Subject: Self-driving floor scrubbers for our sites

Hello,

We clean hospitals, shopping centres and stations, and we can no longer staff the night shift. We need a battery floor scrubber-dryer that washes the floor, picks the water up and repeats, on its own, a route that a cleaner has taught it by hand. We would take about 100 a year at no more than EUR 30,000 each. We run and repair them ourselves.

We stock 508 mm (20 inch) round pads and 24 V chargers, and it must use both. It should carry 53 litres of water, run 2.3 hours on a charge at light pad pressure, and clean at least 1,500 m² an hour on open floor. Our people fill with water of up to 50 °C.

It must pass a 900 mm doorway and turn about in a 1.6 m aisle. Our lifts allow a length of 1,300 mm. They carry 400 kg with the attendant, so the dry machine may weigh 260 kg. Between areas it drives up ramps of 1:12. Now and then it goes by van, empty and tied down.

The public walks around it. At full speed on a wet floor it must stop before it touches anyone, and before stairs and dock edges. The stopping functions must meet performance level d of ISO 13849-1. If it dies in a corridor, one person must be able to push it away.

Cleaners change the pad and take off the floor squeegee without tools. Our mechanics must reach the batteries without dismantling the machine.

Regards,
Head of Equipment

# The design

**What the night shift asks of the machine**

1. **Loads.** I plan for 220 kg dry, so 273 kg or 2,680 N with water. A 1:12 ramp takes 2,680 × 0.083 = 222 N, and rolling at 2% another 54 N. That is 276 N × 0.1 m / 2 = 13.8 Nm at each of two 200 mm wheels.

**Turning in the aisle with a 508 mm pad**

2. **Two driven wheels, steered by their difference in speed.** They stand 660 mm behind the nose. The farthest point from the axle's centre is a padded front corner at 700 mm, so the robot turns in 1.40 m. One steered drive wheel in the nose loses: the pad would move back by the wheel's 200 mm, and 1,175 mm would become 1,375 mm, over the lift's limit.

3. **Casters at both ends, the rear pair sprung.** With four rigid casters, the foot of a ramp would lift the driven wheels. There the rear pair must yield 226 / 12 = 19 mm; its posts give 22 mm up and 5 mm down.

4. **Wheel drive.** A 0.64 Nm motor with a 30:1 reducer gives 19 Nm, about 16 Nm after losses, against 13.8 Nm. At 100 rpm the robot does 1.05 m/s. The 20 mm C45 axle runs in two 6204 bearings. With half the machine on one wheel, 1,340 N × 30 mm overhang bends it by 40 Nm, or 51 MPa. Spring-applied brakes hold it: 2 Nm × 30 = 60 Nm a wheel. One hand lever opens both, so a dead robot can be pushed.

**Keeping the pad flat while it lifts and wears**

5. **A parallelogram of 200 mm arms.** It lifts the deck 80 mm and lets it sink 10 mm as the pad wears. A single arm from the same pivots would leave the pad's rear edge, only 11 mm ahead of them, about 12 mm up, half the 22 mm that are clear under the bumper's rollers. Deck and arms weigh about 32 kg. The actuator's sprung rod end adds or takes 12 N/mm × 10 mm = 120 N, which sets about 20 to 43 kg on the pad. Lifting needs some 350 N of its 1,000 N.

6. **Brush drive.** At 43 kg and a friction of 0.35, the pad needs 422 N × 0.35 × 0.169 m = 25 Nm. A 750 W motor on a 10:1 reducer gives 26 Nm at 230 rpm. The friction is assumed: if the motor overheats on test, the pressure must come down. Three bayonet lugs carry the ABS pad holder. A 20° turn frees it, and it slides out sideways under the bumper.

**Collecting the water in a bend**

7. **A squeegee that swings.** Its blades trail up to 408 mm behind the axle. In a bend of 1 m radius a fixed squeegee would run askew by atan(408 / 1,000) = 22° and lose water at one end. So it swings 35° each way on an upright pin. Two links lift it 50 mm: about 15 Nm with its spring, against 750 N × 34 mm = 25 Nm. Two knobs in open slots hold it, so a snagged squeegee pulls out. Both blades can be turned over.

**53 litres around the batteries**

8. **A saddle tank below, a hinged tank above.** Clean water sits in two legs beside the batteries and a bridge over the deck. Dirty water goes into the upper tank, which swings 100° to the left and bares the batteries. A fixed upper tank would have to come off for each battery change.

9. **Rotomoulded HDPE, 6 mm thick.** At 100 a year, injection tools for hollow bodies this long do not fit the price, and welded sheet would put long seams under water. Rotomoulding asks for rounded edges, draft in the battery well and loose fixings. I allow 0.5% for the moulding and as much for warm water: 580 mm from rear to front feet gives 5.8 mm. The front screws clamp on 12 mm sleeves in 24 mm slots, which allow 6 mm.

10. **Vacuum.** 8.6 kPa on a floor of 0.58 × 0.61 m pulls with 3.0 kN. A steel brace and three moulded ribs are to carry it; their stress and sag with warm water have to be worked out.

11. **Lead-acid batteries.** Two of 12 V and 120 Ah weigh 72 kg. Lithium would save mass, but the 260 kg limit does not need it and the price counts against it.

**Stopping among people**

12. **Three safety scanners.** One looks out between nose and bumper; two scan 150 mm above the floor. With 80 ms of delay and 1.45 m/s² of braking, the robot stops in 1.05 × 0.08 + 1.05² / 2.9 = 0.46 m, inside a 0.6 m field. Two drop sensors see the floor 560 mm ahead of the front casters. Down a 1:12 ramp the slope takes 0.82 of the 1.45 m/s² and the robot would need 0.96 m, so there the controller must hold it to 0.5 m/s and keep the 0.6 m field, which otherwise shrinks to 0.25 m at that speed. That gives 0.5 × 0.08 + 0.5² / 1.26 = 0.24 m, or 0.51 m with a quarter less grip; how it recognises the ramp in time has to be worked out. The model that follows has neither this limit nor the upper tank's latch named below, and it cannot be released before both are in.

13. **A two-channel controller.** It reads both wheel encoders, cuts the torque and closes the brakes by itself. For teaching, a thumb stick steers while a separate button is held.

**Making**

- Chassis, arms, yoke and deck: S235, laser-cut, bent or rolled, welded and powder-coated. This needs no tools of its own. Bores that must line up are reamed after welding.
- Squeegee frame and mount: stainless 304, laser-cut, rolled and TIG welded. Flat blanks with holes and slots suit this.
- Rear box, cover and hood: 1.5 and 2 mm DC01, bent, with corners welded shut against wash water.
- Axles, pins, drive lugs, axle housings and wheel discs: turned. Rollers and guide cup: turned acetal. Pad holder: routed ABS sheet. Tyres: moulded onto their discs.
- Dome, side windows, hose clip and debris basket: nylon powder prints, as 100 a year would not repay moulds.
- Lid: thermoformed PC. Nose band: ABS sheet, bent hot. Blades, skirt and gaskets: cut flat.
- Bought: motors, reducers, brakes, actuators, casters, batteries, scanners, pump, valves and controls.

**Cables and hoses**

- Six trunks run from the rear box above the gap between the batteries, so only the clamp bar and the batteries' own leads lie over the batteries. Leads have loops at deck and hinge.
- The 38 mm suction and drain hoses leave beside the hinge and hang outside at the rear. Suction and exhaust hoses keep a bight for the opening tank.

**Assembly and service**

1. Weld, ream and coat the chassis; fit yoke and links, rear casters and wheel drives.
2. Hang the deck on its arms, pin its actuator, and fit scanner and bumper.
3. Lower the clean tank on; add lamps, nose band and dome.
4. Fit the rear box, then its cover with hood, console and handles.
5. Put in batteries and loom, hinge on the upper tank, then fit lid and squeegee.
6. Test every stop device.

In service, each axle comes out outward with its housing, and the fuses lie behind their own hatch.

**Check against the brief**

- Taught route: computer, scanner and thumb stick are there; the software that repeats it isn't in the model yet and must be written and tested.
- 508 mm pad, 24 V: met; the buyer must say whether the chargers suit sealed lead-acid batteries and the socket's 25 A.
- 53 L: to be tested by filling. The legs hold about 42 L and the front bridge 15 L up to 620 mm, below the filler's mouth.
- 2.3 h: to be tested. 120 Ah × 0.85 / 44 A = 2.3 h, with no margin for ageing, so larger batteries must be considered; heavy pressure at 66 A gives 1.5 h.
- 1,500 m²/h: met, 0.458 m × 1.05 m/s × 3,600 = 1,730 with 50 mm overlap, refills and turns apart.
- Doorway: met, 810 mm over the tip rollers when driving straight. In a bend one roller swings out to 448 mm from the centre line, so routes must go through doors straight.
- Length: met, 1,175 mm. Aisle: the body turns in 1.40 m, but to be tested with the scanners: a square-cornered creep field, 50 mm long and as wide as the squeegee, would sweep 1.7 m, so the field ends ahead in an arc of 700 + 50 = 750 mm about the axle's centre and sweeps 1.50 m.
- 260 kg: to be weighed; estimate 220 kg.
- Ramp: torque and caster travel suffice; wet grip to be tested.
- 50 °C water: the front slots have only 0.2 mm to spare and should be lengthened; to be tested.
- People, edges: missed down a 1:12 ramp until the limit of 0.5 m/s and its 0.6 m field are in. Open when it backs up at 0.15 m/s: behind, only two sonars without safety outputs look out for people, so a safety scanner must be added. All else to be tested, performance level d to be calculated.
- Pushing when dead: brakes open by hand, but a lowered pad stays down and drags with up to 422 N × 0.35 = 150 N. Rolling makes it 200 N, before the gears' drag, so the deck needs a way to be raised without power; effort to be tested.
- Pad and squeegee without tools, battery access: met.
- Van: not shown yet for four straps and the nose against a bulkhead. On the two lugs behind the wheels alone it could swing sideways on its casters in a bend, so each front post has a lashing eye, from which a strap runs outward and down. At 0.5 g sideways half the machine pulls there with 220 × 9.81 × 0.5 / 2 = 540 N. The eye lies 30 mm below the nose plate, so this bends the post by 16 Nm, or 38 MPa. The 30 × 6 mm rear lugs are weaker and nearer the heavy batteries: at worst the whole 1,080 N, 33 mm below the ledge, gives one 198 MPa of S235's 235 before the strap's own tension, so they must be thicker.
- EUR 30,000: not costed. Rotomoulding, lead-acid batteries and laser-cut steel serve it.

Weak spots: at the pump's full 1.9 L/min the water lasts 28 minutes, so a lower flow has to be tried. Along a wall the tip roller keeps the pad 151 mm away. The upper tank must be drained before it is opened. Full, it would swing over with 53 kg of water onto whoever stands at the hinge, so it needs a latch that a float keeps locked until the tank is empty. How the float works the latch has to be worked out, and whether dirt jams it has to be tested. After touching something with its contact edge, the robot must be pulled clear by hand.

design.py (build123d, millimetres) builds the pieces and their assembly, and ends with product, the parts list, where each made piece names the folder of its shop programs. Its other words: bodies: what moves as one, the first standing still; joins: how the copies of a body hold; joints: a tree, each at 0 in the pose drawn; stops: copies that meet at the end of a range; loops: pins that close a linkage; couples: gears, screws, belts and cables; followers: pushed along until they touch; rolls: how it runs on the floor; springs: their two ends; cables: drawn only; order: each copy with the way it comes from, and how far; show: about six seconds of the product at work; along: threaded on before the wire is fixed; slings: cloth or cord fast to two bodies; carries: the load of its use; yearly: how many are made in a year; spec: the ratings, loads, sizes and flows of such a product; drives: what moves each axis; tools: tool points with their payload; unit: two parts of one bought reducer or screw. Part 1 of 6:

FILE: design.py
"""Autonomous floor scrubber with a 508 mm pad: x runs rearward from the nose, y to the robot's right."""

import functools
import math

from build123d import *


def sloped(x, z, degrees):
    """A plane on the centre line that rises toward the rear."""
    turn = math.radians(degrees)
    return Plane((x, 0, z), x_dir=(math.cos(turn), 0, math.sin(turn)), z_dir=(-math.sin(turn), 0, math.cos(turn)))


# ---- Body
HALF, TAIL, WALL, EDGE = 310, 945, 6, 8  # half width, rear face, tank wall, edge radius
LOWER_POOL, UPPER_POOL = 3.5, 3  # radius that the melt leaves in the tanks' inside corners
SEAM, SEAM_GAP = 650, 4
EDGE_BREAK = 0.3  # of the cut edges that a hand meets on sheet too long to tumble
FLOOR = SEAM + SEAM_GAP / 2  # of the upper tank
PLAN = [(TAIL, HALF), (50, HALF, 120), (-10, 0, 600), (50, -HALF, 120), (TAIL, -HALF)]
ROOF = [(-40, 640, 594), (20, 692, 632), (80, 740, 655), (160, 805, 668), (240, 872, 680), (330, 932, 696),
        (480, 988, 733), (640, 1030, 793), (790, 1056, 864), (990, 1079, 963)]  # x, height of the crown, height at the flank
CREASE_R = 14
BAND_X, BAND_TOP, CUT_X, CUT_Z = 210, 500, 520, 335  # the two steps in the flank
SILL_Z, TAIL_Z, SILL_SLOPE, ARCH_R = 170, 150, 10, 108
WELL_HALF, WELL_DRAFT, WELL_X, TUNNEL_X, TUNNEL_Z = 215, 1, 388, 85, 535  # room for batteries and brush motor: it widens downward, so that the legs come off the mould's core
CHANNEL_X, CHANNEL_Y, CHANNEL_Z = 800, -278, 532  # both dirty-water hoses leave by this channel in the left leg, beside the hinge
GRIP_X, GRIP_LONG, GRIP_DEEP, GRIP_Z, SCOOP_DRAFT = 594, 144, 36, 616, 2  # in the right flank: room for a hand under the upper tank, also as it shuts
SEAM_FOOT, SEAM_KNEE, SEAM_HEAD = (365, SEAM), (248, 785), (165, 970)
BACK_KNEE, BACK_HEAD = (TAIL, 822), (750, 1112)
NOTCH_HALF, NOTCH_TOP, NOTCH_DEEP = 88, 605, 32  # for the head lamp
AMBER_AT, AMBER_POCKET, POCKET_DEEP, WINDOW_AT, WINDOW, WINDOW_EARS = (439, 583), (132, 74), 7, (662, 450), (110, 54), (142, 34)
AMBER, AMBER_UP, WINDOW_SONAR, WINDOW_EYE, FLANK_T = (128, 44), 13, 25, 24, 8
LAMP_Z, LAMP, LAMP_SCREW, BAND_FOOT, BAND_T = 550, (100, 52), 64, 325, 3
FLANK_SCREW = 52  # from the middle of a flank lamp or window
DOME_SEAT = sloped(250, 799, 19)
DOME_R, DOME_HIGH, DOME_WALL = 174, 68, 3
EYE_AT, EYE_DOWN, EYE_SPLAY, EYE_D, EYE_SONAR, EYE_DEEP = (200, 74, 816), 10, 10, 56, 40, 12  # the sonars look ahead, a little down and outward
DOME_SCREWS, DOME_HOLE = [(-45, 135), (-45, -135)], (7, 12.5)  # hole and counterbore leave room for the tank's scatter
LID_SEAT, LID_FLARE = sloped(620, 949, 16), 80  # the plane of the lid's side edges; lean of the recess's sides
LID, LID_T, LID_SUNK, MOUTH, MOUTH_R, MOUTH_X = (250, 348), 4, 8, (164, 276), 30, 617
FINGER_X, FINGER_FLOOR, FINGER_DEEP, SEAL_IN, SEAL_WIDE = -113, (10, 64), 12, (34, 16), 8  # a pocket under the lid's notch; the seal's distance from the lid's front and other edges
BEACON_SEAT = sloped(308, 911, 31)
BEACON_D, BEACON_SCREW = 84, 33
HINGE_XS, HINGE_Y, HINGE_LONG, HINGE_SEAT, TANK_OPEN = (470, 718), -HALF - 2, 108, 5.1, 100  # the open tank hangs on its stay, 26 degrees past centre
HINGE_Z, HINGE_RAMP = FLOOR - HINGE_SEAT, 10
HINGE_SCREWS = [(-36, 36), (36, 36)]  # along and in from the pin
HINGE_T, HINGE_PIN, HINGE_LEAF = 2, 6, 48
INSERT = {5: (10, 14), 8: (12, 18)}  # thread: diameter and depth of its blind socket, over which the wall closes as a boss. The rotomould holds core pins, not the inserts themselves
# A moulding strays too far for the close holes of lamps, windows, hinge leaves, hood and touch panel. Their sockets are cored small, and each set is drilled to size in one set-up
DRILLED_SETS, SOCKET_CORE, SOCKET_DRILL = ("flanks", "head lamp", "hinges", "beacon", "feet", "panel"), 7.5, 10.5  # diameter of the core pin, depth of the drill
INSERT_LONG, KNURL = {5: 9.5, 8: 12.5}, 0.6  # the knurl is that much larger than the socket, and is melted in
CONDUIT_D, PIPE_D, TANK_BOSS, G_HALF = 20, 50, (32, 42, 8), 21  # spin-weld boss: spigot, flange and its height; G1/2 thread
NOSE_CONDUIT_X = 190
FOOT_Y, FRONT_FEET, REAR_FEET = 262, (250, 468), (792, 868)  # where the lower tank is screwed down
# A moulding strays by 0.5%, and warm water adds as much. So its screws are tightened on sleeves, which slide in oversize holes under wide washers
SLEEVES, WIDE_WASHERS = {5: (8, 5.3), 8: (12, 8.4)}, {5: (25, 1.5), 8: (35, 2)}  # thread: outside and bore; outside and thickness
FRONT_SLOT, REAR_SLOT, BRACE_HOLE, VACUUM_HOLE, HINGE_SLOT = (24, 18), (14, 18), 15, 7.5, (10, 5.5)  # the rear feet place the tank, the vacuum motor's screws the brace
OUTLET_AT, FILLER_AT, LOW_SWITCH_AT = (800, 160), (258, 585), (865, 270)
FEED_AT, LEVEL_AT, LEVEL_CLIP_AT, LEVEL_D = (265, 250), (268, 186), (276, 520), 18  # y, z on the right leg: outlet to the pump in front, level and drain hose behind
SWIVEL, STRAINER_LONG, BARB_D, COCK_TAP = (40, 30), 70, 13, 13  # run and leg of the screw-in elbows
LINE_BORE, LINE_D = 10, 14  # solution hose from the strainer to the valve; the cross-over between the tank's legs is of the level hose's size
COCKS = {"Water": (G_HALF, 12, 32, 44, 12, 18), "Drain": (38, 34, 56, 60, 28, 42)}  # tail and its length, side and length of the body, bore, plug
VACUUM_AT, VACUUM_PCD, INLET_AT, DRAIN_AT, FULL_SWITCH_AT = (560, 100), 170, (625, -95), (828, -247), (455, -170)
BRACE_X, BRACE_HALF, BRACE_FLANGE, BRACE_T = (420, 670), 255, (206, 22), 3
BRACE_SCREWS = [(445, -85), (545, -205), (545, -20), (645, 100), (545, 205)]
STAY_AT, STAY_FOOT_X, STAY_END, CORD_D, VACUUM_TOP, INLET_TOP, SWITCH_HOLE = (470, 160), 582, 14, 4, 880, 880, 22
SOCKET_D, SOCKET_BORE, SOCKET_DEEP, O_RING, O_RING_AT, O_GROOVE = 58, 50.3, 15, (49, 2), -7, (53, 2.7)  # push-on sockets of the stand pipes: the ring is squeezed 25%
BEND_SPAN, BEND_RUN, BASKET, BASKET_SLOT, BASKET_TURN = 75, 25, (80, 70, 2.5), 4, 20  # the inlet turns down into the basket (diameter, height, wall), whose slots look away from the vacuum's intake
EXHAUST_AT, EXHAUST_LEAN, EXHAUST_LONG, EXHAUST_STAY = (457, -145, 386), 20, 198, (305, 340, 4)  # the exhaust blows at the floor behind the deck: top of its pipe; foot, top and thickness of the stay
NOZZLE, EXHAUST_RUN, EXHAUST_DROP = (105, -50, -40), 70, 10  # the vacuum motor's outlet: length, y and z; run and fall of the elbow on it
SWITCH_STEM, SEAL_BORE, SEAL_D, SEAL_LIP = 16.4, 15.4, 22.6, 2  # float switches: the top-hat seal is squeezed 22%
LID_SEAL, MAGNET, MAGNET_AT = 5.5, (15, 2), (LID[0] / 2 - 11, LID[1] / 2 - 11)  # free height of the seal, which the shut lid squeezes 27%
STRIKE_T = LID_SUNK - LID_T - MAGNET[1] - 0.1  # 0.1 is the magnet's glue
FLOAT_D, FLOAT_OUT, FLOAT_CAGE, FLOAT_SEAT = 58, 68, 110, 44
RIBS, RIB_DEEP = ((715, 225), (800, 175), (885, 175)), 28  # x, half length: they carry the rear of the upper tank's floor with the hose blocked

# ---- Chassis
RAIL_X, RAIL_Y, RAIL_T, RAIL_TOP, NOSE_T = 150, 204, 6, 330, 5
TRAY_X, TRAY_END, TRAY_Z, TRAY_T, BULKHEAD_TOP = 600, 948, 245, 5, 490
POST_X, POST_W, POST_T, POST_SPAN = 175, 40, 8, (84, 492)
POST_EYE = (5, 300)  # front lashing eye, in the gap between nose band and bumper: behind the post's middle, and its height
BAND_SCREW_ZS, BUMPER_SCREW_ZS = (355, 470), (108, 168)
STAY_X, STAY_SCREW_Z, LEDGE_SPAN, LEDGE_T = 525, 122, (776, 885), 6
LASH_X, LASH_HALF, LASH_DEEP, LASH_EYE, LASH_LAP = 16, 15, 48, 11, 2  # lashing lug: along the ledge, and below it; it laps the ledge's edge, with a fillet above and one below
BEAM_Z, BEAM_T, BEAM_END, SWING_ROOM = 98, 8, 810, 905  # under the tray the side plates end there, clear of the swinging squeegee
CASTER_AT, CASTER_Z, CASTER_BOSS, CASTER_WHEEL, CASTER_TRAIL = (862, 168), 98, (30, 8), (75, 25), 24  # bolt-hole castors, M12
CASTER_UP, CASTER_DOWN, SLEEVE_LONG, SEAT_T = 22, 5, 66, 5  # they ride on sprung posts: the foot of a 1:12 ramp lifts them 19 mm
CASTER_SPRING = (45, 4.5, 10, 150)  # outside, wire, coils, free length: 6.3 N/mm, 365 N as drawn and 500 N at the stop
GLIDE_AT, GLIDE_HOLES, GLIDE_WHEEL, GLIDE_TRAIL = (47, 195), (38, 38), (50, 18), 17  # front casters: trailing, they leave 489 mm to the tyre for the pad holder to slide out
BATTERY, BATTERY_AT, TIES = (332, 175, 240), (774, 102.5), [(655, 0), (895, 0)]
TERMINAL_XS, TERMINAL_HIGH = (BATTERY_AT[0] - 125, BATTERY_AT[0] + 125), 14
GUIDE_X, GUIDE_LONG, GUIDE_TAB, GUIDE_LEG, GUIDE_FLARE, BATTERY_PLAY, PAD_TAPE = 800, 60, 40, 18, 20, 2.5, 50
PUMP_AT = (70, 365)  # y, z on the bulkhead
SCANNER_X, SCANNER_HOLES = 75, (60, 60)
PORT_D, CLINCH = 30, {4: (5.4, 7.9), 5: (6.4, 8.7)}  # hole of a cable bushing; hole and body of a self-clinching nut
SHIELD_T, BRACKET_T, LUG_T, TIE_ROD, LOOM_SLOT = 2, 4, 6, 270, (730, 60, 15)  # slot: x, length, depth
LOOM_X, LOOM_PLATE, LOOM_T = 574, (-95, 140, 146), 4  # stands on the bulkhead: y, width, height
TRUNKS = {"safety": (549, 9), "vacuum": (561, 7), "data": (571, 5), "brush": (583, 10), "loads": (597, 9), "sensors": (610, 8)}  # height and diameter, above the gap between the batteries
COMB_X, DISTRIBUTOR, DISTRIBUTOR_ZS, SAFETY_HUB_X, NOSE_PORTS = 586, (120, 36, 30), (578, 616), 175, [(132, 0), (122, -275), (122, 275)]
RELEASE_AT, RELEASE_PULL, RELEASE_ARM, RELEASE_TURN, BOWDEN_X = (972, 400), 70, (42, 166), 10, 590  # brake release: the lever on the box's right wall; each arm's pivot, ahead of the axle and in from the side plate

# ---- Bumper
HOOP_T, HOOP_Z, HOOP_TOP, HOOP_LOW, HOOP_END, SHELF_T = 3, 80, 195, 150, 545, 6
ROLLER_AT, ROLLER_D, ROLLER_PLAY = (50, 252), 25, 0.25
EDGE_Z, EDGE_DEEP, EDGE_TRAVEL, EDGE_END = (92, 118), 35, 25, 90  # rollers and shelves lie behind the contact edge's travel; from its creep of 0.15 m/s the robot stops in 14 mm
LOW_SCANNER_AT, LOW_SCANNER, LOW_SCANNER_TURN, LOW_SCANNER_SCREWS = (88, 241), (60, 54, 86), 40, [(-20, 0), (20, 0)]  # side, height of the base and of the head: they scan 150 mm above the floor
SLOT_Z, SLOT_Y, SLOT_ARC = (136, 164), 124, 32  # each one's window in the hoop
SHOULDERS = {"Long": (10, 45, 8, 13), "Medium": (10, 35, 8, 13), "Short": (8, 20, 6, 11)}  # ISO 7379: shoulder, its length, thread, its length
BOSS = (16, 10)  # round weld nut M8
SCUFF_ARC, SCUFF_T, SCUFF_Z, SCUFF_SCREW_ZS = 27, 1, (84, 184), (100, 168)
DROP_AT, DROP_SCREW, DROP_EAR = (224, 144), 23, 3
FLOOR_EYE_AT, REAR_EYE_AT, FLOOR_EYE, FLOOR_EYE_DOWN, FLOOR_EYE_SCREWS = (70, 200), (1095, 90), (50, 30, 26), 30, [(-12, 0), (16, 0)]  # in front they see the floor 560 mm ahead of the castors
FLOOR_EYE_LEAD, FLOOR_EYE_BOSS = 2, (10, 8)  # place of the lead's boss, its diameter and height

# ---- Wheel drives: z runs outward from the side plate's outer face
AXLE_X, WHEEL_R, WHEEL_SPAN, RIM_D = 660, 100, (35, 95), 164
AXLE_D, AXLE_SPAN, COLLAR_D, COLLAR_SPAN, HUB_FACE = 20, (-40, 87), 25, (42, 58), 88
SPIGOT_D, FLANGE_D, FLANGE_T, BARREL_D, HOUSING_SPAN, DRIVE_PCD = 56, 88, 10, 58, (-8, 54), 72
BEARING_D, BEARING_W, BEARING_ZS, SEAL_Z = 47, 14, (-4, 28), 46  # 6204
BEARING_GAP = BEARING_ZS[1] - BEARING_ZS[0] - BEARING_W  # a spacer between each pair of rings: the axle is pressed in through the inner rings alone
KEY, KEY_LONG, KEY_ZS, KEY_SEAT, KEYWAY = 6, 22, (-25, 73), 6.5, 12.8  # DIN 6885 on a 20 mm shaft
WHEEL_RATIO, BRUSH_RATIO = 30, 10
WASHER_T = 4  # under the shaft-end bolts
FIT = 0.04  # running and sliding fits, taken off the shaft

# ---- Scrub deck
BRUSH_X, PAD_D, PAD_T, HOLDER_D, HOLDER_T, GUTTER_R = 300, 508, 20, 483, 20, 107  # 20 inch floor pad
LUG_PCD, LUG_NECK, LUG_HEAD, LUG_TURN, CLUTCH_Z, CLUTCH_T, CLUTCH_D, HUB_TOP = 110, 10, 16, 20, 50, 4, 160, 79
BALL_R, BALL_Z, BALL_END, LUG_PLAY, PAD_TILT = 16, 54, 40, 2.5, 2  # the holder is pressed down through a ball, and tilts between the lugs' shoulders
CUP_PLUG, CUP_Z, CUP_RIM, CUP_D, CUP_PCD = 130, (28, 44, 62, 74), (163, 183), 186, 146  # its rim finds the clutch plate from 11 mm aside. Heights: plug, floor, lead-in, top
LOCK_Z = 14  # the pad's middle is drawn up into the holder, so the lock stays 4 mm off the floor with the pad worn out
BRUSH_KEY_Z, PAD_WEAR, HOOKS = 65, 10, (250, 2)  # the deck follows the pad as it wears; inside diameter and height of the hook face
DECK_R, DECK_Z, DECK_T, RING_Z, RING_T, SKIRT_Z, SKIRT_T, SKIRT_SCREW_Z, BRUSH_PCD = 265, 90, 4, 42, 4, (PAD_WEAR + 2, 72), 3, 58, 130
SKIRT_SCREWS, SKIRT_BAND_T = (5, 55, 105, 155, 205, 255, 305, 355), 1
ARM, ARM_T, ARM_Y, ARM_X, ARM_ZS, DECK_LIFT = 200, 6, 185.6, 565, (205, 280), 80
ARM_DROP = math.degrees(math.asin(DECK_LIFT / 2 / ARM))
DECK_PIN_X, BRACKET_Y, ARM_TUBE = ARM_X - ARM * math.cos(math.radians(ARM_DROP)), 178, 405
TUBE_D, TUBE_BORE, BUSH_D, BUSH_DRILL, BUSH_DEEP = 25, 17, 18, 17.5, 18  # arm tubes, yoke hub and caster sleeves, and their bushes' seats
EAR_HIGH, EAR_Y, EAR_T, RAM_X, RAM_Z = 38, 10.5, 6, 450, 455
RAM_TOP, RAM_FOOT = Vector(TRAY_X - EAR_HIGH, 0, RAM_Z), Vector(RAM_X, 0, DECK_Z + DECK_T + EAR_HIGH)
ARM_LOW = math.degrees(math.asin((DECK_LIFT / 2 + PAD_WEAR) / ARM))
WORN = Vector(ARM_X - ARM * math.cos(math.radians(ARM_LOW)) - DECK_PIN_X, 0, -PAD_WEAR)
RAM_LOW, RAM_STROKE = ((RAM_TOP - RAM_FOOT).length - (RAM_TOP - RAM_FOOT - move).length for move in (WORN, Vector(0, 0, DECK_LIFT)))

# ---- Squeegee
SWING_X, SWING, YOKE_HALF, YOKE_T, YOKE_Z, YOKE_X = 722, 35, 28.5, 4, (134, 222), (700, 872)
YOKE_HUB, SPRING_FREE = TRAY_Z - TRAY_T - BEAM_Z - BEAM_T - 3, 110
LINK, LINK_T, LINK_HALF, LINK_X, LINK_ZS, LINK_WEB, SQUEEGEE_LIFT = 150, 3, 27, 855, (156, 196), 17, 50
LINK_DROP, LINK_SAG = math.degrees(math.asin(SQUEEGEE_LIFT / 2 / LINK)), 3  # the links sink further as the blades bend
CHEEK_X = LINK_X + LINK * math.cos(math.radians(LINK_DROP))
HORN_X, PUSH_Z, PUSH_TIP, PUSH_SCREWS, BUFFER_R, BUFFER_D = 22, 122, 6, [(760, 160), (760, 185)], 120, 20
BLADE_T, BLADE_HIGH, FRAME_T, BLADE_WALL, STRAP_T, BLADE_SCREW_Z, BLADE_HALF = 4, 56, 4, 4, 1.5, 28, 390  # the screws lie at half height, so a blade is turned over when its edge is worn
STRAP_HIGH, PITCH_SLOT, TRAIL_SLOT, TRAIL_T = 18, (10.5, 4.5), (6.4, 12.4), 4
FRONT_BLADE, REAR_BLADE = (352, 660), (508, 556)  # centre x and inner radius of each blade's arc
PORT_X, HOSE_BORE, HOSE_D, KNOB_AT, MOUNT_Z, MOUNT_T = 1040, 38, 44, (1029, 112), 62, 5  # 38 mm vacuum hose
SPIGOT_LEAN, SPIGOT_LONG = 35, 60  # it leans back, so that the hose stays behind the box at full swing
CUFF_BORE, CUFF_LONG, CUFF_ON, TANK_LEG = 36, 36, 34, 55  # a cuff is stretched over the last 34 of a 38 mm spigot
TIP_AT, TIP_D, TRAIL_AT, TRAIL_WHEEL = (907, 378), 54, (1046, 236), (50, 19.5)
TIP_ROUND, BLADE_OVER = 10, 8
TRAIL_Z, PORT_SEAL_T = TRAIL_WHEEL[0] / 2 + 4, 3  # the blades bend 4 mm before the trail wheels carry; foam, squeezed 33% between the weld nuts

# ---- Rear box and console
BOX_HALF, BOX_Z, BOX_SKIRT, BOX_T, COVER_X = 215, (250, 845), (100, 46, 17), 2, 1018  # skirt: height, depth at its top and at its foot
BOX_SCREWS = [(y, z) for y in (-185, 0, 185) for z in (275, 460)]
COVER_DEEP, COVER_SCREW_X, COVER_SCREW_ZS, STOP_AT = 22, 1003, (376, 558, 740), (980, 707)
COVER_PLAY = 0.75  # all round the box, for two coats and the scatter of two bends
COVER_SHOULDER, COVER_THREAD, COVER_HEAD = (7, 3), (5, 7), (11, 2.7)  # DIN 923 M5x3: the shoulders seat on the box, and the cover hangs on them unbent
COVER_SEAL, COVER_GAP = (8, 6), 4  # foam frame, width and thickness: the box's rim squeezes it 33%
FOAM_T, FOAM_GAP = 3, 2  # gaskets of hatch, hood and touch panel, free and squeezed
HATCH_AT, HATCH, HATCH_RIM = (-90, 459), (100, 114), 16  # the fuses lie behind it
HOOD_PORT, WHEEL_PORT, ENCODER_PORT = (115, 712), (198, 503), (200, 530)  # cable holes
THICK_PORT, THICK_LEAD, THIN_PORT, THIN_LEAD = 20, 10, 12, 4  # membrane grommets: hole and lead
ENTRY_Z, ENTRY, SOCKET_WINDOW = 580, (22, 80), (40, 22)
HOOD_HALF, HOOD_Z, HOOD_END, HOOD_T, HOOD_LIP = 150, (635, 790), 1133, 1.5, 22
HOOD_SCREWS = [(s * y, z) for s in (-1, 1) for y, z in ((163, 660), (163, 765), (120, 803))]
HANDLE_Y, HANDLE_ZS, HANDLE_D, HANDLE_OUT, HANDLE_R = 192, (650, 778), 20, 92, 40
BACKING = (28, 170, 4)  # spreads a handle's pull inside the cover
CONSOLE = [(1058, 790, 8), (1112, 790, 8), (1114, 812, 8), (HOOD_END, 824, 10), (HOOD_END, 930, 10), (1063, 930, 12), (1052, 850, 30), (1052, 815, 12)]
CONSOLE_HALF, CONSOLE_X, CONSOLE_SCREW_Y, SCREEN, SCREEN_Z, SCREEN_SCREWS, CONSOLE_T = 105, 1085, 70, (156, 72, 6), 877, (174, 56), 4
INLET_Z, SUCTION_Z, DRAIN_Z = 590, 562, 622  # heights of the dirty-water hoses
DRAIN_BOW_X, DRAIN_BOW_Z, DRAIN_BOW_R = 1008, 638, 92  # crown and radius of the drain hose's bow, which the opening tank takes up
END_CUFF, FLARE_Z, CLIP_FLARE = 50, 465, 2.5  # cuff at the drain cock; that hose's jaw grips below this height and widens above it, so that the hose bends gently
HOSE_Y, HOSE_XS, CLIP_Z, CLIP_HIGH, DRAIN_END = DRAIN_AT[1], (1037, 1087), 475, 48, 280  # both hang beside the box: suction hose, drain hose
KEY_AT, RESET_AT, CHARGE_AT, REAR_SONARS = (-110, 605), (-55, 605), (-110, 560), [(-110, 690), (110, 690)]  # y, z on the cover and the hood
(RUN_AT, STICK_AT), CONTROL_DEEP = [(s * 120, 750) for s in (-1, 1)], 30  # hold-to-run button and thumb stick on the hood, within a thumb's reach of the handles
BOARD, BOARD_AT, BOARD_HOLES, BOARD_T, BOARD_OFF = (160, 100), (-60, 750), (150, 90), 1.6, 8
BOARD_PLUGS = {"supply": (63, 35), "bus": (68, 16), "loads": (-3, -36), "sensors": (43, -36), "stop": (-40, 38)}
MODULES = {  # y, z of each copy; length, width, depth
    "Wheel drive": ([(-125, 330), (125, 330)], (120, 76, 30)), "Safety relay": ([(0, 330)], (110, 90, 45)), "Contactor": ([(110, 440)], (84, 54, 56)),
    "Main fuse": ([(-90, 490)], (110, 36, 32)), "Drive fuses": ([(-90, 432)], (110, 30, 30)), "Battery socket": ([(-100, 600)], (76, 40, 28)),
    "Cleaning drive": ([(110, 605)], (150, 100, 42)), "Converter": ([(105, 775)], (110, 60, 30)), "Computer": ([(-20, 712)], (190, 120, 50))}


# ---- Sketch and feature helpers

def outline(points, grow=0):
    """A face through corners (x, y) or (x, y, radius), grown outward by grow."""
    spots = [Vector(*p[:2]) for p in points]
    sense = math.copysign(1, sum(a.cross(b).Z for a, b in zip(spots, spots[1:] + spots[:1])))
    corners = []
    for k, point in enumerate(points):
        into, out = (spots[k] - spots[k - 1]).normalized(), (spots[(k + 1) % len(spots)] - spots[k]).normalized()
        turn = math.atan2(into.cross(out).Z, into.dot(out))
        middle = (into + out).normalized()
        outward = Vector(middle.Y, -middle.X) * sense
        convex = math.copysign(1, turn * sense)
        tip = spots[k] + outward * (grow / math.cos(turn / 2))
        radius = max(point[2] + grow * convex, 0) if len(point) > 2 else 0
        run = radius * math.tan(abs(turn) / 2)
        corners.append((tip - into * run, tip - outward * (convex * radius * (1 / math.cos(turn / 2) - 1)), tip + out * run))
    edges = []
    for (start, crest, end), following in zip(corners, corners[1:] + corners[:1]):
        if (end - start).length > 1e-6:
            edges.append(Edge.make_three_point_arc(start, crest, end))
        if (following[0] - end).length > 1e-6:
            edges.append(Edge.make_line(end, following[0]))
    face = Face(Wire(edges))
    return face if face.normal_at().Z > 0 else -face


def oblong(long, wide, radius, x=0, y=0):
    return [(x + i * long / 2, y + j * wide / 2, radius) for i, j in ((-1, -1), (1, -1), (1, 1), (-1, 1))]


def slab(face, plane, start, end):
    """The face drawn on a plane, from start to end along its normal."""
    return Solid.extrude(plane.offset(start).location * face, plane.z_dir * (end - start))


def across(face, y0, y1):
    """A side view (x, z), from y0 to y1."""
    return slab(face, Plane.XZ, -y1, -y0)


def rod(at, along, d, start, end):
    way = Vector(along).normalized()
    return Solid.make_cylinder(d / 2, end - start, Plane(Vector(at) + way * start, z_dir=way))


def brick(x0, x1, y0, y1, z0, z1):
    return Solid.make_box(x1 - x0, y1 - y0, z1 - z0, Plane((x0, y0, z0)))


def cut(*tools):
    add(list(tools), mode=Mode.SUBTRACT)


def polar(radius, count, first=0):
    return [(radius * math.cos(math.radians(first + k * 360 / count)), radius * math.sin(math.radians(first + k * 360 / count))) for k in range(count)]


def on(plane, x, y, z=0):
    return plane.from_local_coords((x, y, z))


def creases(part, least=12):
    """The edges at which two faces meet at an angle."""
    meeting = {}
    for face in part.faces():
        for edge in face.edges():
            meeting.setdefault(edge, []).append(face)
    return [e for e, f in meeting.items() if len(f) == 2 and f[0].normal_at(e @ 0.5).get_angle(f[1].normal_at(e @ 0.5)) > least]


def break_edges(blank, t, by, is_pan=False):
    """Breaks the cut edges round a sheet piece and its windows. The reliefs at the foot of a pan's corners are welded shut instead."""
    if by:
        sharp = set(creases(blank, 45))
        broad = [face for face in blank.faces() if 2 * face.area > t * sum(e.length for e in face.edges())]
        rims = [e for face in broad for wire in face.wires() if len(wire.edges()) > 2 for e in wire.edges() if e in sharp]
        chamfer([e for e in dict.fromkeys(rims) if not (is_pan and e.center().Z < 3 * t and e.length < 10 * t)], by)


def pocket(points, plane, deep, inset, radius=2, flare=22):
    """A recess of the mould, its sides at 45 degrees round that floor; inset grows it to the tank's inner face."""
    lowest = Axis(plane.origin, plane.z_dir)
    block = slab(outline(points, flare + inset * math.tan(math.pi / 8)), plane, -deep - inset, 60)
    block = block.chamfer(flare, None, block.faces().sort_by(lowest)[0].edges())
    return block.fillet(radius + inset, block.faces().sort_by(lowest)[0].edges())


def bent(points, t):
    """The section of a bent sheet: its middle line through (x, y) and (x, y, inside radius)."""
    spots, left, right = [Vector(*p[:2]) for p in points], [], []
    for k, point in enumerate(points):
        into = (spots[max(k, 1)] - spots[max(k, 1) - 1]).normalized()
        out = (spots[k + 1] - spots[k]).normalized() if k + 1 < len(spots) else into
        turn, middle = math.atan2(into.cross(out).Z, into.dot(out)), (into + out).normalized()
        step = Vector(-middle.Y, middle.X) * (t / 2 / math.cos(turn / 2))
        for edge, way in ((left, 1), (right, -1)):
            spot = spots[k] + step * way
            edge.append((spot.X, spot.Y, point[2] + t * (turn * way < 0)) if len(point) > 2 else (spot.X, spot.Y))
    return outline(left + right[::-1])


def arc_strip(radius, t, start, end, x=0, y=0):
    """A strip t thick outside that radius, between two angles."""
    spot = lambda r, a: Vector(x + r * math.cos(math.radians(a)), y + r * math.sin(math.radians(a)))
    arcs = [Edge.make_three_point_arc(spot(r, start), spot(r, (start + end) / 2), spot(r, end)) for r in (radius, radius + t)]
    face = Face(Wire([*arcs, *(Edge.make_line(spot(radius, a), spot(radius + t, a)) for a in (start, end))]))
    return face if face.normal_at().Z > 0 else -face


def turned(profile):
    """Revolves (radius, z) about Z."""
    revolve(Plane.XZ.location * outline(profile), Axis.Z)


def tube_profile(long, through=True):
    """A tube that is reamed for its bushes after welding: right through, or from both ends."""
    seat = [] if through else [(TUBE_BORE / 2, BUSH_DEEP + 0.15), (BUSH_DRILL / 2, BUSH_DEEP), (BUSH_D / 2, BUSH_DEEP)]
    end = [*seat, (BUSH_D / 2, 0.5), (BUSH_D / 2 + 0.5, 0), (TUBE_D / 2, 0)]
    return end + [(r, long - z) for r, z in end[::-1]]


def holes(spots, d, start, end, plane=Plane.XY):
    cut(*[rod(on(plane, x, y), plane.z_dir, d, start, end) for x, y in spots])


def slots(spots, size, start, end):
    cut(*[slab(outline(oblong(*size, min(size) / 2, *spot)), Plane.XY, start, end) for spot in spots])


def grid(size, x=0, y=0):
    return [(x + i * size[0] / 2, y + j * size[1] / 2) for i in (-1, 1) for j in (-1, 1)]


def both(spot):
    return [(spot[0], -spot[1]), (spot[0], spot[1])]


def mirrored(spot):
    return [(-spot[0], spot[1]), spot]


def pan(long, wide, deep, t, lip=0):
    """A sheet box, open toward +z: its sides at +-long / 2 and the one at +wide / 2 may end in an outward lip."""
    x, y, inner, relief = (long - t) / 2, (wide - t) / 2, wide / 2 - 2 * t, 2 * t + 1
    rim = lambda u: [(u + lip, deep - t / 2), (u, deep - t / 2, t)] if lip else [(u, deep)]
    add(across(bent([*[(-p[0], *p[1:]) for p in rim(x)], (-x, t / 2, t), (x, t / 2, t), *rim(x)[::-1]], t), -inner, inner))
    add(slab(bent([(-y, deep), (-y, t / 2, t), (y, t / 2, t), *rim(y)[::-1]], t), Plane.YZ, 2 * t - long / 2, long / 2 - 2 * t))
    for s in (-1, 1):
        add(brick(s * x - t / 2, s * x + t / 2, -wide / 2, wide / 2, relief, deep - relief * bool(lip)))
        add(brick(t + 0.4 - long / 2, long / 2 - t - 0.4, s * y - t / 2, s * y + t / 2, relief, deep - relief * bool(lip and s > 0)))
        if lip:
            add(brick(*sorted((s * (long / 2 + t + 1), s * (x + lip))), 0, y + lip, deep - t, deep))
            add(brick(*sorted((0, s * (long / 2 + t + 0.6))), wide / 2 + t + 1, y + lip, deep - t, deep))


def facing(at, way):
    """Puts a piece's origin at a point with its z along a direction."""
    way = Vector(way).normalized()
    return Plane(Vector(at), x_dir=(0, 1, 0) if abs(way.Y) < 1e-6 else way.cross(Vector(0, 0, 1)), z_dir=way).location


def pointing(at, way, leg):
    """The same, turned so that its -y lies along leg."""
    return Plane(Vector(at), x_dir=Vector(way).cross(Vector(leg)), z_dir=way).location


def rear(x, y=0, z=0):
    """A plane seen from behind: its x is the robot's y, its y the robot's z."""
    return Plane((x, y, z), x_dir=(0, 1, 0), z_dir=(1, 0, 0))


# ---- Skin

@functools.cache
def roof_face(inset=0):
    if not inset:
        return Face.make_surface_from_array_of_points([[Vector(x, y, crown - (crown - flank) * (y / HALF) ** 2) for y in range(-345, 346, 69)] for x, crown, flank in ROOF], tol=0.3)
    top = roof_face()
    down = -math.copysign(inset, top.normal_at(0.5, 0.5).Z)
    return Face.make_surface_from_array_of_points([[top.position_at(u / 16, v / 24) + top.normal_at(u / 16, v / 24) * down for u in range(17)] for v in range(25)], tol=0.03)


def under_roof(inset=0):
    return Solid.extrude(roof_face(inset), (0, 0, -1200))


@functools.cache
def hull(inset):
    """The plan under the arched roof, with the crease between them rounded: both tanks are cut from it."""
    with BuildPart() as part:
        extrude(outline([(TAIL + 20, HALF), *PLAN[1:4], (TAIL + 20, -HALF)], -inset), 1200)
        add(under_roof(inset), mode=Mode.INTERSECT)
        fillet([e for e in part.faces().filter_by(GeomType.BSPLINE)[0].edges() if e.center().X < TAIL], CREASE_R - inset)
    return part.part


def sill(x):
    """Height of the lower edge behind the wheel."""
    return TAIL_Z - (TAIL - x) * math.tan(math.radians(SILL_SLOPE))


def flank(side, x, z):
    return Plane((x, side * HALF, z), x_dir=(-side, 0, 0), z_dir=(0, side, 0))


SILL_WAY = (-math.sin(math.radians(SILL_SLOPE)), 0, math.cos(math.radians(SILL_SLOPE)))
SEAM_FRONT = [(x - SEAM_GAP, z - SEAM_GAP / 2) for x, z in (SEAM_FOOT, SEAM_KNEE)]


def well_half(z):
    return WELL_HALF + (SEAM - z) * math.tan(math.radians(WELL_DRAFT))


def well_wall(side, x, z):
    """A point on a leg's inner face, and the way it looks."""
    return Vector(x, side * well_half(z), z), Vector(0, -side, -math.tan(math.radians(WELL_DRAFT))).normalized()


def scoop(span, y, z, inset):
    """A recess in the lower tank's top, open toward the robot's right: its floor lies at z, and its wall rises from y."""
    block = slab(outline([(y, z), (y + 130, z), (y + 130, z + 200), (y - 200 * math.tan(math.radians(SCOOP_DRAFT)), z + 200)], inset), Plane.YZ, span[0] - inset, span[1] + inset)
    return block.fillet(10 + inset, block.edges())


CHANNEL, GRIP = ((CHANNEL_X, TAIL + 60), CHANNEL_Y + 4, CHANNEL_Z), ((GRIP_X - GRIP_LONG / 2, GRIP_X + GRIP_LONG / 2), HALF - GRIP_DEEP, GRIP_Z)


@functools.cache
def lower_body(inset):
    """The clean-water tank as moulded (inset 0), or the room in it (inset WALL)."""
    seat_front, seat_rear = on(DOME_SEAT, -330, 0), on(DOME_SEAT, -16, 0)
    top, seat, half = SEAM - SEAM_GAP / 2, HINGE_Z - HINGE_SEAT, HINGE_LONG / 2 + 4
    hinge_seats = [(x + u, z, 12) for x in HINGE_XS[::-1] for u, z in ((half + HINGE_RAMP, top), (half, seat), (-half, seat), (-half - HINGE_RAMP, top))]
    side_view = [(seat_front.X, BAND_TOP), (BAND_X, BAND_TOP, 16), (BAND_X, CUT_Z, 12), (CUT_X, CUT_Z, 24), (CUT_X, SILL_Z, 12), (AXLE_X - 60, SILL_Z), (AXLE_X, sill(AXLE_X)),
                 (TAIL, TAIL_Z, 12), (TAIL, top, 12), *hinge_seats, (*SEAM_FRONT[0], 34), (seat_rear.X, seat_rear.Z, 12), (seat_front.X, seat_front.Z)]
    with BuildSketch() as side:
        add(outline(side_view, -inset))
        with Locations((AXLE_X, WHEEL_R)):
            Circle(ARCH_R + inset, mode=Mode.SUBTRACT)
        fillet(side.vertices().filter_by(lambda v: abs(math.hypot(v.X - AXLE_X, v.Y - WHEEL_R) - ARCH_R - inset) < 0.01), 11 - inset)
    well = across(outline([(TUNNEL_X, 0), (1000, 0), (1000, 900), (WELL_X, 900), (WELL_X, TUNNEL_Z, 20), (TUNNEL_X, TUNNEL_Z, 18)], inset), -400, 400)
    well &= slab(outline([(s * well_half(z), z) for s, z in ((-1, -50), (1, -50), (1, 950), (-1, 950))], inset), Plane.YZ, 0, 1100)
    notch = brick(-40, NOTCH_DEEP + inset, -NOTCH_HALF - inset, NOTCH_HALF + inset, 400, NOTCH_TOP + inset)
    with BuildPart() as part:
        add(hull(inset))
        add(across(side.face(), -400, 400), mode=Mode.INTERSECT)
        cut(well.fillet(10 + inset, creases(well)), notch.fillet(8 + inset, notch.edges()), scoop(*CHANNEL, inset), scoop(*GRIP, inset))
        fillet(creases(part.part), LOWER_POOL if inset else EDGE)
        cut(*[pocket(oblong(*AMBER_POCKET, 5), flank(s, *AMBER_AT), POCKET_DEEP, inset) for s in (-1, 1)])
    return part.part


def lid_recess(inset):
    """The lid's seat in the roof, with all four sides flared."""
    half, long, flare, sections = LID[1] / 2, LID[0] / 2 - 1, math.tan(math.radians(LID_FLARE)), []
    floor = LID_SEAT.location.inverse() * roof_face(LID_SUNK)
    for y in (-220, 0, 220):
        front, back = (floor.find_intersection_points(Axis((x, y, 0), (0, 0, 1)))[0][0].Z for x in (-long, long))
        x = long + inset * (1.8 if y else 1.4)
        sections.append(Plane.XZ.offset(-y).location * outline([(25 - x, front - 25), (x - 25, back - 25), (x + 35, back + 35), (-x - 35, front + 35)]).outer_wire())
    with BuildPart() as part:
        add(Solid.make_loft(sections))
        side = [(half + rise * flare, rise - LID_SUNK) for rise in (-25, 20)] + [(half + 20 * flare, 150)]
        wedge = outline(side + [(-y, z) for y, z in side[::-1]], inset)
        add(slab(wedge, Plane.YZ, -200, 200), mode=Mode.INTERSECT)
        cut(LID_SEAT.location.inverse() * under_roof(LID_SUNK + inset))
        fillet([e for e in creases(part.part) if abs(e.center().X) < long + 15 and abs(e.center().Y) < half + 30], 1 + inset)
    return LID_SEAT.location * part.part


@functools.cache
def upper_body(inset):
    """The recovery tank as moulded (inset 0), or the room in it (inset WALL)."""
    side_view = [(SEAM_FOOT[0], FLOOR, 30), (TAIL, FLOOR, 12), (*BACK_KNEE, 40), BACK_HEAD, (SEAM_HEAD[0], BACK_HEAD[1]), SEAM_HEAD, (*SEAM_KNEE, 150)]
    with BuildPart() as part:
        add(hull(inset))
        add(across(outline(side_view, -inset), -400, 400), mode=Mode.INTERSECT)
        fillet(creases(part.part), UPPER_POOL if inset else EDGE)
        cut(lid_recess(inset), pocket(oblong(BEACON_D + 4, BEACON_D + 4, BEACON_D / 2 + 2), BEACON_SEAT, 0, inset))
        cut(*[pocket(oblong(16, 2 * half, 8), Plane((x, 0, FLOOR), x_dir=(1, 0, 0), z_dir=(0, 0, -1)), RIB_DEEP, inset, 6, RIB_DEEP + 3) for x, half in RIBS])
        at, way = lid_corner(FINGER_X, 0)
        cut(pocket(oblong(*FINGER_FLOOR, 4), Plane(at, x_dir=Vector(0, 1, 0).cross(way), z_dir=way), FINGER_DEEP, inset, 2, 2 * FINGER_DEEP + 4))
    return part.part


UP, DOWN, AFT, FORE = (0, 0, 1), (0, 0, -1), (1, 0, 0), (-1, 0, 0)
SIDES = (-1, 1)
AMBER_SEATS = [flank(s, AMBER_AT[0], AMBER_AT[1] + AMBER_UP).offset(-POCKET_DEEP) for s in SIDES]
WINDOW_SEATS = [flank(s, *WINDOW_AT) for s in SIDES]
VACUUM_SCREWS = [(VACUUM_AT[0] + x, VACUUM_AT[1] + y) for x, y in polar(VACUUM_PCD / 2, 3, 60)]
BEACON_CONDUIT = (BEACON_SEAT.origin.Z - FLOOR) / BEACON_SEAT.z_dir.Z
NOSE_CONDUIT_TOP = DOME_SEAT.origin.Z + (NOSE_CONDUIT_X - DOME_SEAT.origin.X) * DOME_SEAT.x_dir.Z / DOME_SEAT.x_dir.X


def lid_corner(x, y):
    """Where that point of the lid's plane lies on the floor of the recess, and the way the floor looks there."""
    at, way = roof_face(LID_SUNK).find_intersection_points(Axis(on(LID_SEAT, x, y, -50), LID_SEAT.z_dir))[0]
    return at, way * math.copysign(1, way.Z)


# Threaded inserts of each tank by what they hold: (point on the face, outward direction, thread)
LOWER_INSERTS = {
    "front feet": [((x, s * FOOT_Y, CUT_Z), DOWN, 8) for x in FRONT_FEET for s in SIDES],
    "rear feet": [((x, s * FOOT_Y, sill(x)), -Vector(SILL_WAY), 8) for x in REAR_FEET for s in SIDES],
    "flanks": [(on(seat, u, 0), seat.z_dir, 5) for seat in AMBER_SEATS + WINDOW_SEATS for u in (-FLANK_SCREW, FLANK_SCREW)],
    "head lamp": [((NOTCH_DEEP, s * LAMP_SCREW, LAMP_Z), FORE, 5) for s in SIDES],
    "level clip": [((TAIL, *LEVEL_CLIP_AT), AFT, 5)],
    "dome": [(on(DOME_SEAT, *spot), DOME_SEAT.z_dir, 5) for spot in DOME_SCREWS],
    "hinges": [((x + u, HINGE_Y + v, HINGE_Z - HINGE_SEAT), UP, 5) for x in HINGE_XS for u, v in HINGE_SCREWS],
    "rests": [((x, -HINGE_Y - HINGE_SCREWS[0][1], HINGE_Z - HINGE_SEAT), UP, 5) for x in HINGE_XS]}
UPPER_INSERTS = {
    "slotted leaves": [((x + u, HINGE_Y + v, FLOOR), DOWN, 5) for x in HINGE_XS for u, v in HINGE_SCREWS],
    "vacuum": [((*spot, FLOOR), DOWN, 5) for spot in VACUUM_SCREWS],
    "brace": [((*spot, FLOOR), DOWN, 5) for spot in BRACE_SCREWS],
    "beacon": [(on(BEACON_SEAT, 0, s * BEACON_SCREW), BEACON_SEAT.z_dir, 5) for s in SIDES],
    "stay": [((*STAY_AT, FLOOR), DOWN, 5)],
    "strikes": [(*lid_corner(i * MAGNET_AT[0], j * MAGNET_AT[1]), 5) for i in SIDES for j in SIDES]}
# Spin-weld bosses: both legs' cross-over, the pump's feed and the level hose
TANK_BOSSES = [*[well_wall(s, *OUTLET_AT) for s in SIDES], ((CUT_X, *FEED_AT), FORE), ((TAIL, *LEVEL_AT), AFT)]
# Holes for conduits and fittings: (point on the face, outward direction, diameter)
LOWER_PORTS = [
    *[(seat.origin, seat.z_dir, CONDUIT_D) for seat in AMBER_SEATS + WINDOW_SEATS],
    *[((seat.origin.X, seat.z_dir.Y * well_half(seat.origin.Z), seat.origin.Z), -seat.z_dir, CONDUIT_D) for seat in AMBER_SEATS + WINDOW_SEATS],
    ((NOSE_CONDUIT_X, 0, TUNNEL_Z), DOWN, CONDUIT_D), ((NOSE_CONDUIT_X, 0, NOSE_CONDUIT_TOP + 4), UP, CONDUIT_D),
    *[(at, way, TANK_BOSS[0]) for at, way in TANK_BOSSES], (*well_wall(1, *LOW_SWITCH_AT), SWITCH_HOLE), ((TAIL, *FILLER_AT), AFT, PIPE_D)]
UPPER_PORTS = [
    (BEACON_SEAT.origin, BEACON_SEAT.z_dir, CONDUIT_D), (on(BEACON_SEAT, 0, 0, -BEACON_CONDUIT - 7), -BEACON_SEAT.z_dir, CONDUIT_D),
    *[((*spot, FLOOR), DOWN, PIPE_D) for spot in (VACUUM_AT, INLET_AT, DRAIN_AT)], ((*FULL_SWITCH_AT, FLOOR), DOWN, SWITCH_HOLE)]
PORT_DEEP, BLISTER, BLISTER_MORE = 24, 0.6, 0.3  # the melt pools at a blister's foot, and lies thicker on the hot core pin


def insert_rooms(inserts, wall=0):
    """The socket of each insert as it is cored, or the blister of that wall's thickness that closes over it."""
    rooms = []
    for use, at, way, m in ((use, *row) for use, rows in inserts.items() for row in rows):
        radius, long = (SOCKET_CORE if use in DRILLED_SETS else INSERT[m][0]) / 2 + wall, INSERT[m][1] + wall
        side = [(radius, -wall - BLISTER), (radius + 2 * BLISTER, BLISTER - wall), (radius + 2 * BLISTER, 1)] if wall else [(radius, 1)]
        rooms.append(facing(at, way) * Solid.revolve(Plane.XZ.location * outline([(0, 1), (0, -long), (radius, -long, radius - 0.5), *side]), 360, Axis.Z))
    return rooms


def drilled_sockets(inserts):
    """The sockets that are drilled to size: (point on the face, outward direction, diameter)."""
    return [(at, way, INSERT[m][0]) for use, rows in inserts.items() if use in DRILLED_SETS for at, way, m in rows]


def drill_sockets(inserts):
    side = lambda d: outline([(0, 1), (0, -SOCKET_DRILL - 0.3 * d), (d / 2, -SOCKET_DRILL), (d / 2, 1)])
    cut(*[facing(at, way) * Solid.revolve(Plane.XZ.location * side(d), 360, Axis.Z) for at, way, d in drilled_sockets(inserts)])


def moulded(body, wall, inserts):
    """A rotomoulded piece's outside and the room in it."""
    return body(0).cut(*insert_rooms(inserts)), body(wall).cut(*insert_rooms(inserts, wall + BLISTER_MORE))


def make_lower_tank():
    outside, room = moulded(lower_body, WALL, LOWER_INSERTS)
    with BuildPart() as part:
        add(outside)
        cut(room)
        cut(*[rod(at, way, d, -PORT_DEEP, 1) for at, way, d in LOWER_PORTS])
        drill_sockets(LOWER_INSERTS)
    return part.part


def make_upper_tank():
    outside, room = moulded(upper_body, WALL, UPPER_INSERTS)
    with BuildPart() as part:
        add(outside)
        cut(room)
        cut(slab(outline(oblong(*MOUTH, MOUTH_R, MOUTH_X)), Plane.XY, 900, 1100))
        cut(*[rod(at, way, d, -PORT_DEEP, 1) for at, way, d in UPPER_PORTS])
        drill_sockets(UPPER_INSERTS)
    return part.part


def roof_shell(face, top, bottom):
    """What lies between two depths under the roof, inside a face drawn on the lid's plane."""
    add(slab(face, Plane.XY, -40, 110))
    add(LID_SEAT.location.inverse() * under_roof(top), mode=Mode.INTERSECT)
    cut(LID_SEAT.location.inverse() * under_roof(bottom))


LID_NOTCH = oblong(28, 90, 10, -LID[0] / 2)


def make_lid():
    with BuildPart() as part:
        roof_shell(outline(oblong(*LID, 0)), 0, LID_T)
        cut(slab(outline(LID_NOTCH), Plane.XY, 0, 110))
    return part.part


def make_lid_seal():
    ring = oblong(LID[0] - sum(SEAL_IN), LID[1] - 2 * SEAL_IN[1], MOUTH_R - SEAL_IN[1], (SEAL_IN[0] - SEAL_IN[1]) / 2)
    with BuildPart() as part:
        roof_shell(outline(ring), LID_T, LID_T + LID_SEAL)
        cut(slab(outline(ring, -SEAL_WIDE), Plane.XY, -40, 110))
    return part.part


DOME_BALL = (DOME_R ** 2 + DOME_HIGH ** 2) / (2 * DOME_HIGH)
DOME_CENTRE = Vector(0, 0, DOME_HIGH - DOME_BALL)

EYES = [facing((EYE_AT[0], s * EYE_AT[1], EYE_AT[2]), Vector(FORE).rotate(Axis.Y, -EYE_DOWN).rotate(Axis.Z, -s * EYE_SPLAY)) for s in SIDES]
DOME_BOSS = 8


def dome_body(inset):
    """A cap of a ball, cut off behind along the upper tank's face."""
    knee, head = (DOME_SEAT.to_local_coords(Vector(x - 9, 0, z)) for x, z in (SEAM_KNEE, SEAM_HEAD))
    ball, foot = DOME_BALL - inset, DOME_CENTRE.Z
    with BuildPart() as part:
        with BuildSketch(Plane.XZ):
            with Locations((0, foot)):
                Circle(ball)
            with Locations((0, -inset)):
                Rectangle(ball, ball, align=(Align.MIN, Align.MIN), mode=Mode.INTERSECT)
        revolve(axis=Axis.Z)
        add(across(outline([(knee.X, knee.Z), (head.X, head.Z), (-220, head.Z), (-220, knee.Z)], -inset), -220, 220), mode=Mode.INTERSECT)
    return part.part


def make_dome():
    eyes = lambda d, start, end: [DOME_SEAT.location.inverse() * eye * rod((0, 0, 0), UP, d, start, end) for eye in EYES]
    room = dome_body(DOME_WALL).cut(*eyes(EYE_D + 2 * DOME_WALL, -DOME_WALL, 120), *eyes(EYE_SONAR + 2 * DOME_WALL, -EYE_DEEP - DOME_WALL, 0), *[rod((*spot, 0), UP, DOME_HOLE[1] + 2 * DOME_WALL, -5, DOME_HIGH) for spot in DOME_SCREWS])
    with BuildPart() as part:
        add(dome_body(0))
        cut(room)
        for d, floor, mouth in ((EYE_D, 0, 120), (EYE_SONAR + 0.3, -EYE_DEEP, 0), (26, -EYE_DEEP - 5, 0)):
            cut(*eyes(d, floor, mouth))
        holes(DOME_SCREWS, DOME_HOLE[0], -1, DOME_HIGH)
        holes(DOME_SCREWS, DOME_HOLE[1], DOME_BOSS, DOME_HIGH)
    return part.part


def make_side_window():
    with BuildPart() as part:
        with BuildSketch():
            RectangleRounded(*WINDOW, 9)
            SlotOverall(*WINDOW_EARS)
        extrude(amount=FLANK_T)
        chamfer(part.faces().sort_by(Axis.Z)[-1].edges(), 2)
        holes([(-WINDOW_EYE, 0), (WINDOW_EYE, 0)], WINDOW_SONAR + 0.3, 1.5, FLANK_T)
        cut(slab(outline(oblong(2 * WINDOW_EYE + 12, 12, 5)), Plane.XY, 0, 5))  # wire channel
        holes([(-FLANK_SCREW, 0), (FLANK_SCREW, 0)], 5.5, 0, FLANK_T)
        holes([(-FLANK_SCREW, 0), (FLANK_SCREW, 0)], 11, 4, FLANK_T)
    return part.part


def wrap(end, t, out=0):
    """A sheet that follows the plan round the nose, its outer face out beyond the body's."""
    with BuildSketch() as sketch:
        add(outline(PLAN, out))
        add(outline(PLAN, out - t), mode=Mode.SUBTRACT)
        add(outline(oblong(2 * end, 800, 0)), mode=Mode.INTERSECT)
    return sketch.face()


NOSE_SWEEP = (PLAN[1][0] - PLAN[2][0]) / HALF
NOSE_CENTRE = PLAN[2][0] + PLAN[2][2] / math.cos(math.atan(NOSE_SWEEP))
CORNER_R = PLAN[1][2]
CORNER_X = PLAN[1][0] + CORNER_R * math.tan(math.atan2(HALF, PLAN[1][0] - PLAN[2][0]) / 2)


def make_nose_band():
    tab, top = NOTCH_HALF - 3, BAND_TOP - 3
    with BuildPart() as part:
        add(slab(wrap(BAND_X - 3, BAND_T), Plane.XY, BAND_FOOT, top))
        tab_arc = math.degrees(math.asin(tab / PLAN[2][2]))
        add(slab(arc_strip(PLAN[2][2] - BAND_T, BAND_T, 180 - tab_arc, 180 + tab_arc, NOSE_CENTRE), Plane.XY, top, NOTCH_TOP - 3))
        cut(slab(outline(oblong(*LAMP, 20, 0, LAMP_Z), 2), Plane.YZ, -10, 20))
        cut(across(outline([(BAND_X - 18, top), (BAND_X, top), (BAND_X, top - 18)]), -400, 400))  # clears the tank's fillet
        holes([(POST_X, z) for z in BAND_SCREW_ZS], 5.5, -400, 400, Plane.XZ)
    return part.part


def leaf_blank():
    bore, quarter = HINGE_PIN / 2 + 0.1, HINGE_LONG / 4
    add(brick(-HINGE_LONG / 2, HINGE_LONG / 2, bore + HINGE_T + 1, HINGE_LEAF, -HINGE_SEAT, -bore))
    for start in (-2 * quarter, 0):
        span = (start + 0.3 * (start == 0), start + quarter - 0.3)
        add(brick(*span, 0, HINGE_LEAF, -HINGE_SEAT, -bore))
        add(slab(arc_strip(bore, HINGE_T, -10, 270), Plane.YZ, *span))


def make_hinge_leaf():
    with BuildPart() as part:
        leaf_blank()
        holes(HINGE_SCREWS, 5.5, -10, 0)
    return part.part


def make_slotted_leaf():
    """On the upper tank: its slots take up what the two mouldings differ in length."""
    with BuildPart() as part:
        leaf_blank()
        slots(HINGE_SCREWS, HINGE_SLOT, -10, 0)
    return part.part


def make_pipe(d, wall, long):
    with BuildPart() as part:
        with BuildSketch():
            Circle(d / 2)
            Circle(d / 2 - wall, mode=Mode.SUBTRACT)
        extrude(amount=long)
    return part.part


PIPES = {  # diameter, wall, length
    "flank_conduit": (CONDUIT_D, 2, 92), "nose_conduit": (CONDUIT_D, 2, 256), "beacon_conduit": (CONDUIT_D, 2, 314),
    "vacuum_pipe": (PIPE_D, 3, VACUUM_TOP - FLOOR), "inlet_pipe": (PIPE_D, 3, INLET_TOP - FLOOR + 20), "hose_spigot": (HOSE_BORE, 2, SPIGOT_LONG), "exhaust_pipe": (HOSE_BORE, 2, EXHAUST_LONG),
    "bearing_spacer": (BEARING_D - 1, 3, BEARING_GAP), "axle_spacer": (26.9, 3.2, BEARING_GAP)}  # the last is 3/4 inch pipe


def make_flank_conduit():
    return make_pipe(*PIPES["flank_conduit"])


def make_nose_conduit():
    return make_pipe(*PIPES["nose_conduit"])


def make_beacon_conduit():
    return make_pipe(*PIPES["beacon_conduit"])


def make_vacuum_pipe():
    return make_pipe(*PIPES["vacuum_pipe"])


def make_inlet_pipe():
    return make_pipe(*PIPES["inlet_pipe"])


def make_exhaust_pipe():
    return make_pipe(*PIPES["exhaust_pipe"])


def make_exhaust_stay():
    """From the bulkhead to the back of the pipe."""
    (foot, top, t), lean = EXHAUST_STAY, math.radians(EXHAUST_LEAN)
    back = lambda z: EXHAUST_AT[0] + (EXHAUST_AT[2] - z) * math.tan(lean) + HOSE_BORE / 2 / math.cos(lean)
    with BuildPart() as part:
        extrude(outline([(back(foot), foot), (TRAY_X, foot), (TRAY_X, 2 * top - foot), (back(top), top)]), t)
    return part.part


def make_hose_spigot():
    d, wall, long = PIPES["hose_spigot"]
    with BuildPart() as part:
        stack((d, -d, long), bore=d - 2 * wall)
        split(bisect_by=Plane.XY.rotated((0, -SPIGOT_LEAN, 0)))
    return part.part


VACUUM_SEAL_D, VACUUM_SEAL_T, VACUUM_SPACER = 110, 10, (12, 4)  # the foam is squeezed 30%, down to the brace and three spacers


def make_vacuum_gasket():
    return make_round((VACUUM_SEAL_D, 0, VACUUM_SEAL_T), bore=PIPE_D - 4)


def make_floor_brace():
    (front, back), (half, deep), low, mid = BRACE_X, BRACE_FLANGE, FLOOR - BRACE_T, BRACE_T / 2
    with BuildPart() as part:
        add(across(bent([(front + mid, FLOOR - deep), (front + mid, low + mid, BRACE_T), (back - mid, low + mid, BRACE_T), (back - mid, FLOOR - deep)], BRACE_T), -half, half))
        add(slab(outline(oblong(back - front - 4 * BRACE_T, 2 * BRACE_HALF, 10, (front + back) / 2)), Plane.XY, low, FLOOR))
        holes(BRACE_SCREWS, BRACE_HOLE, low, FLOOR)
        holes([*VACUUM_SCREWS, STAY_AT], VACUUM_HOLE, low, FLOOR)
        for spot, d in ((VACUUM_AT, VACUUM_SEAL_D + 6), (INLET_AT, PIPE_D + 12), (FULL_SWITCH_AT, SWITCH_HOLE + 12), ((on(BEACON_SEAT, 0, 0, -BEACON_CONDUIT).X, 0), 2 * CONDUIT_D)):
            holes([spot], d, low, FLOOR)
    return part.part
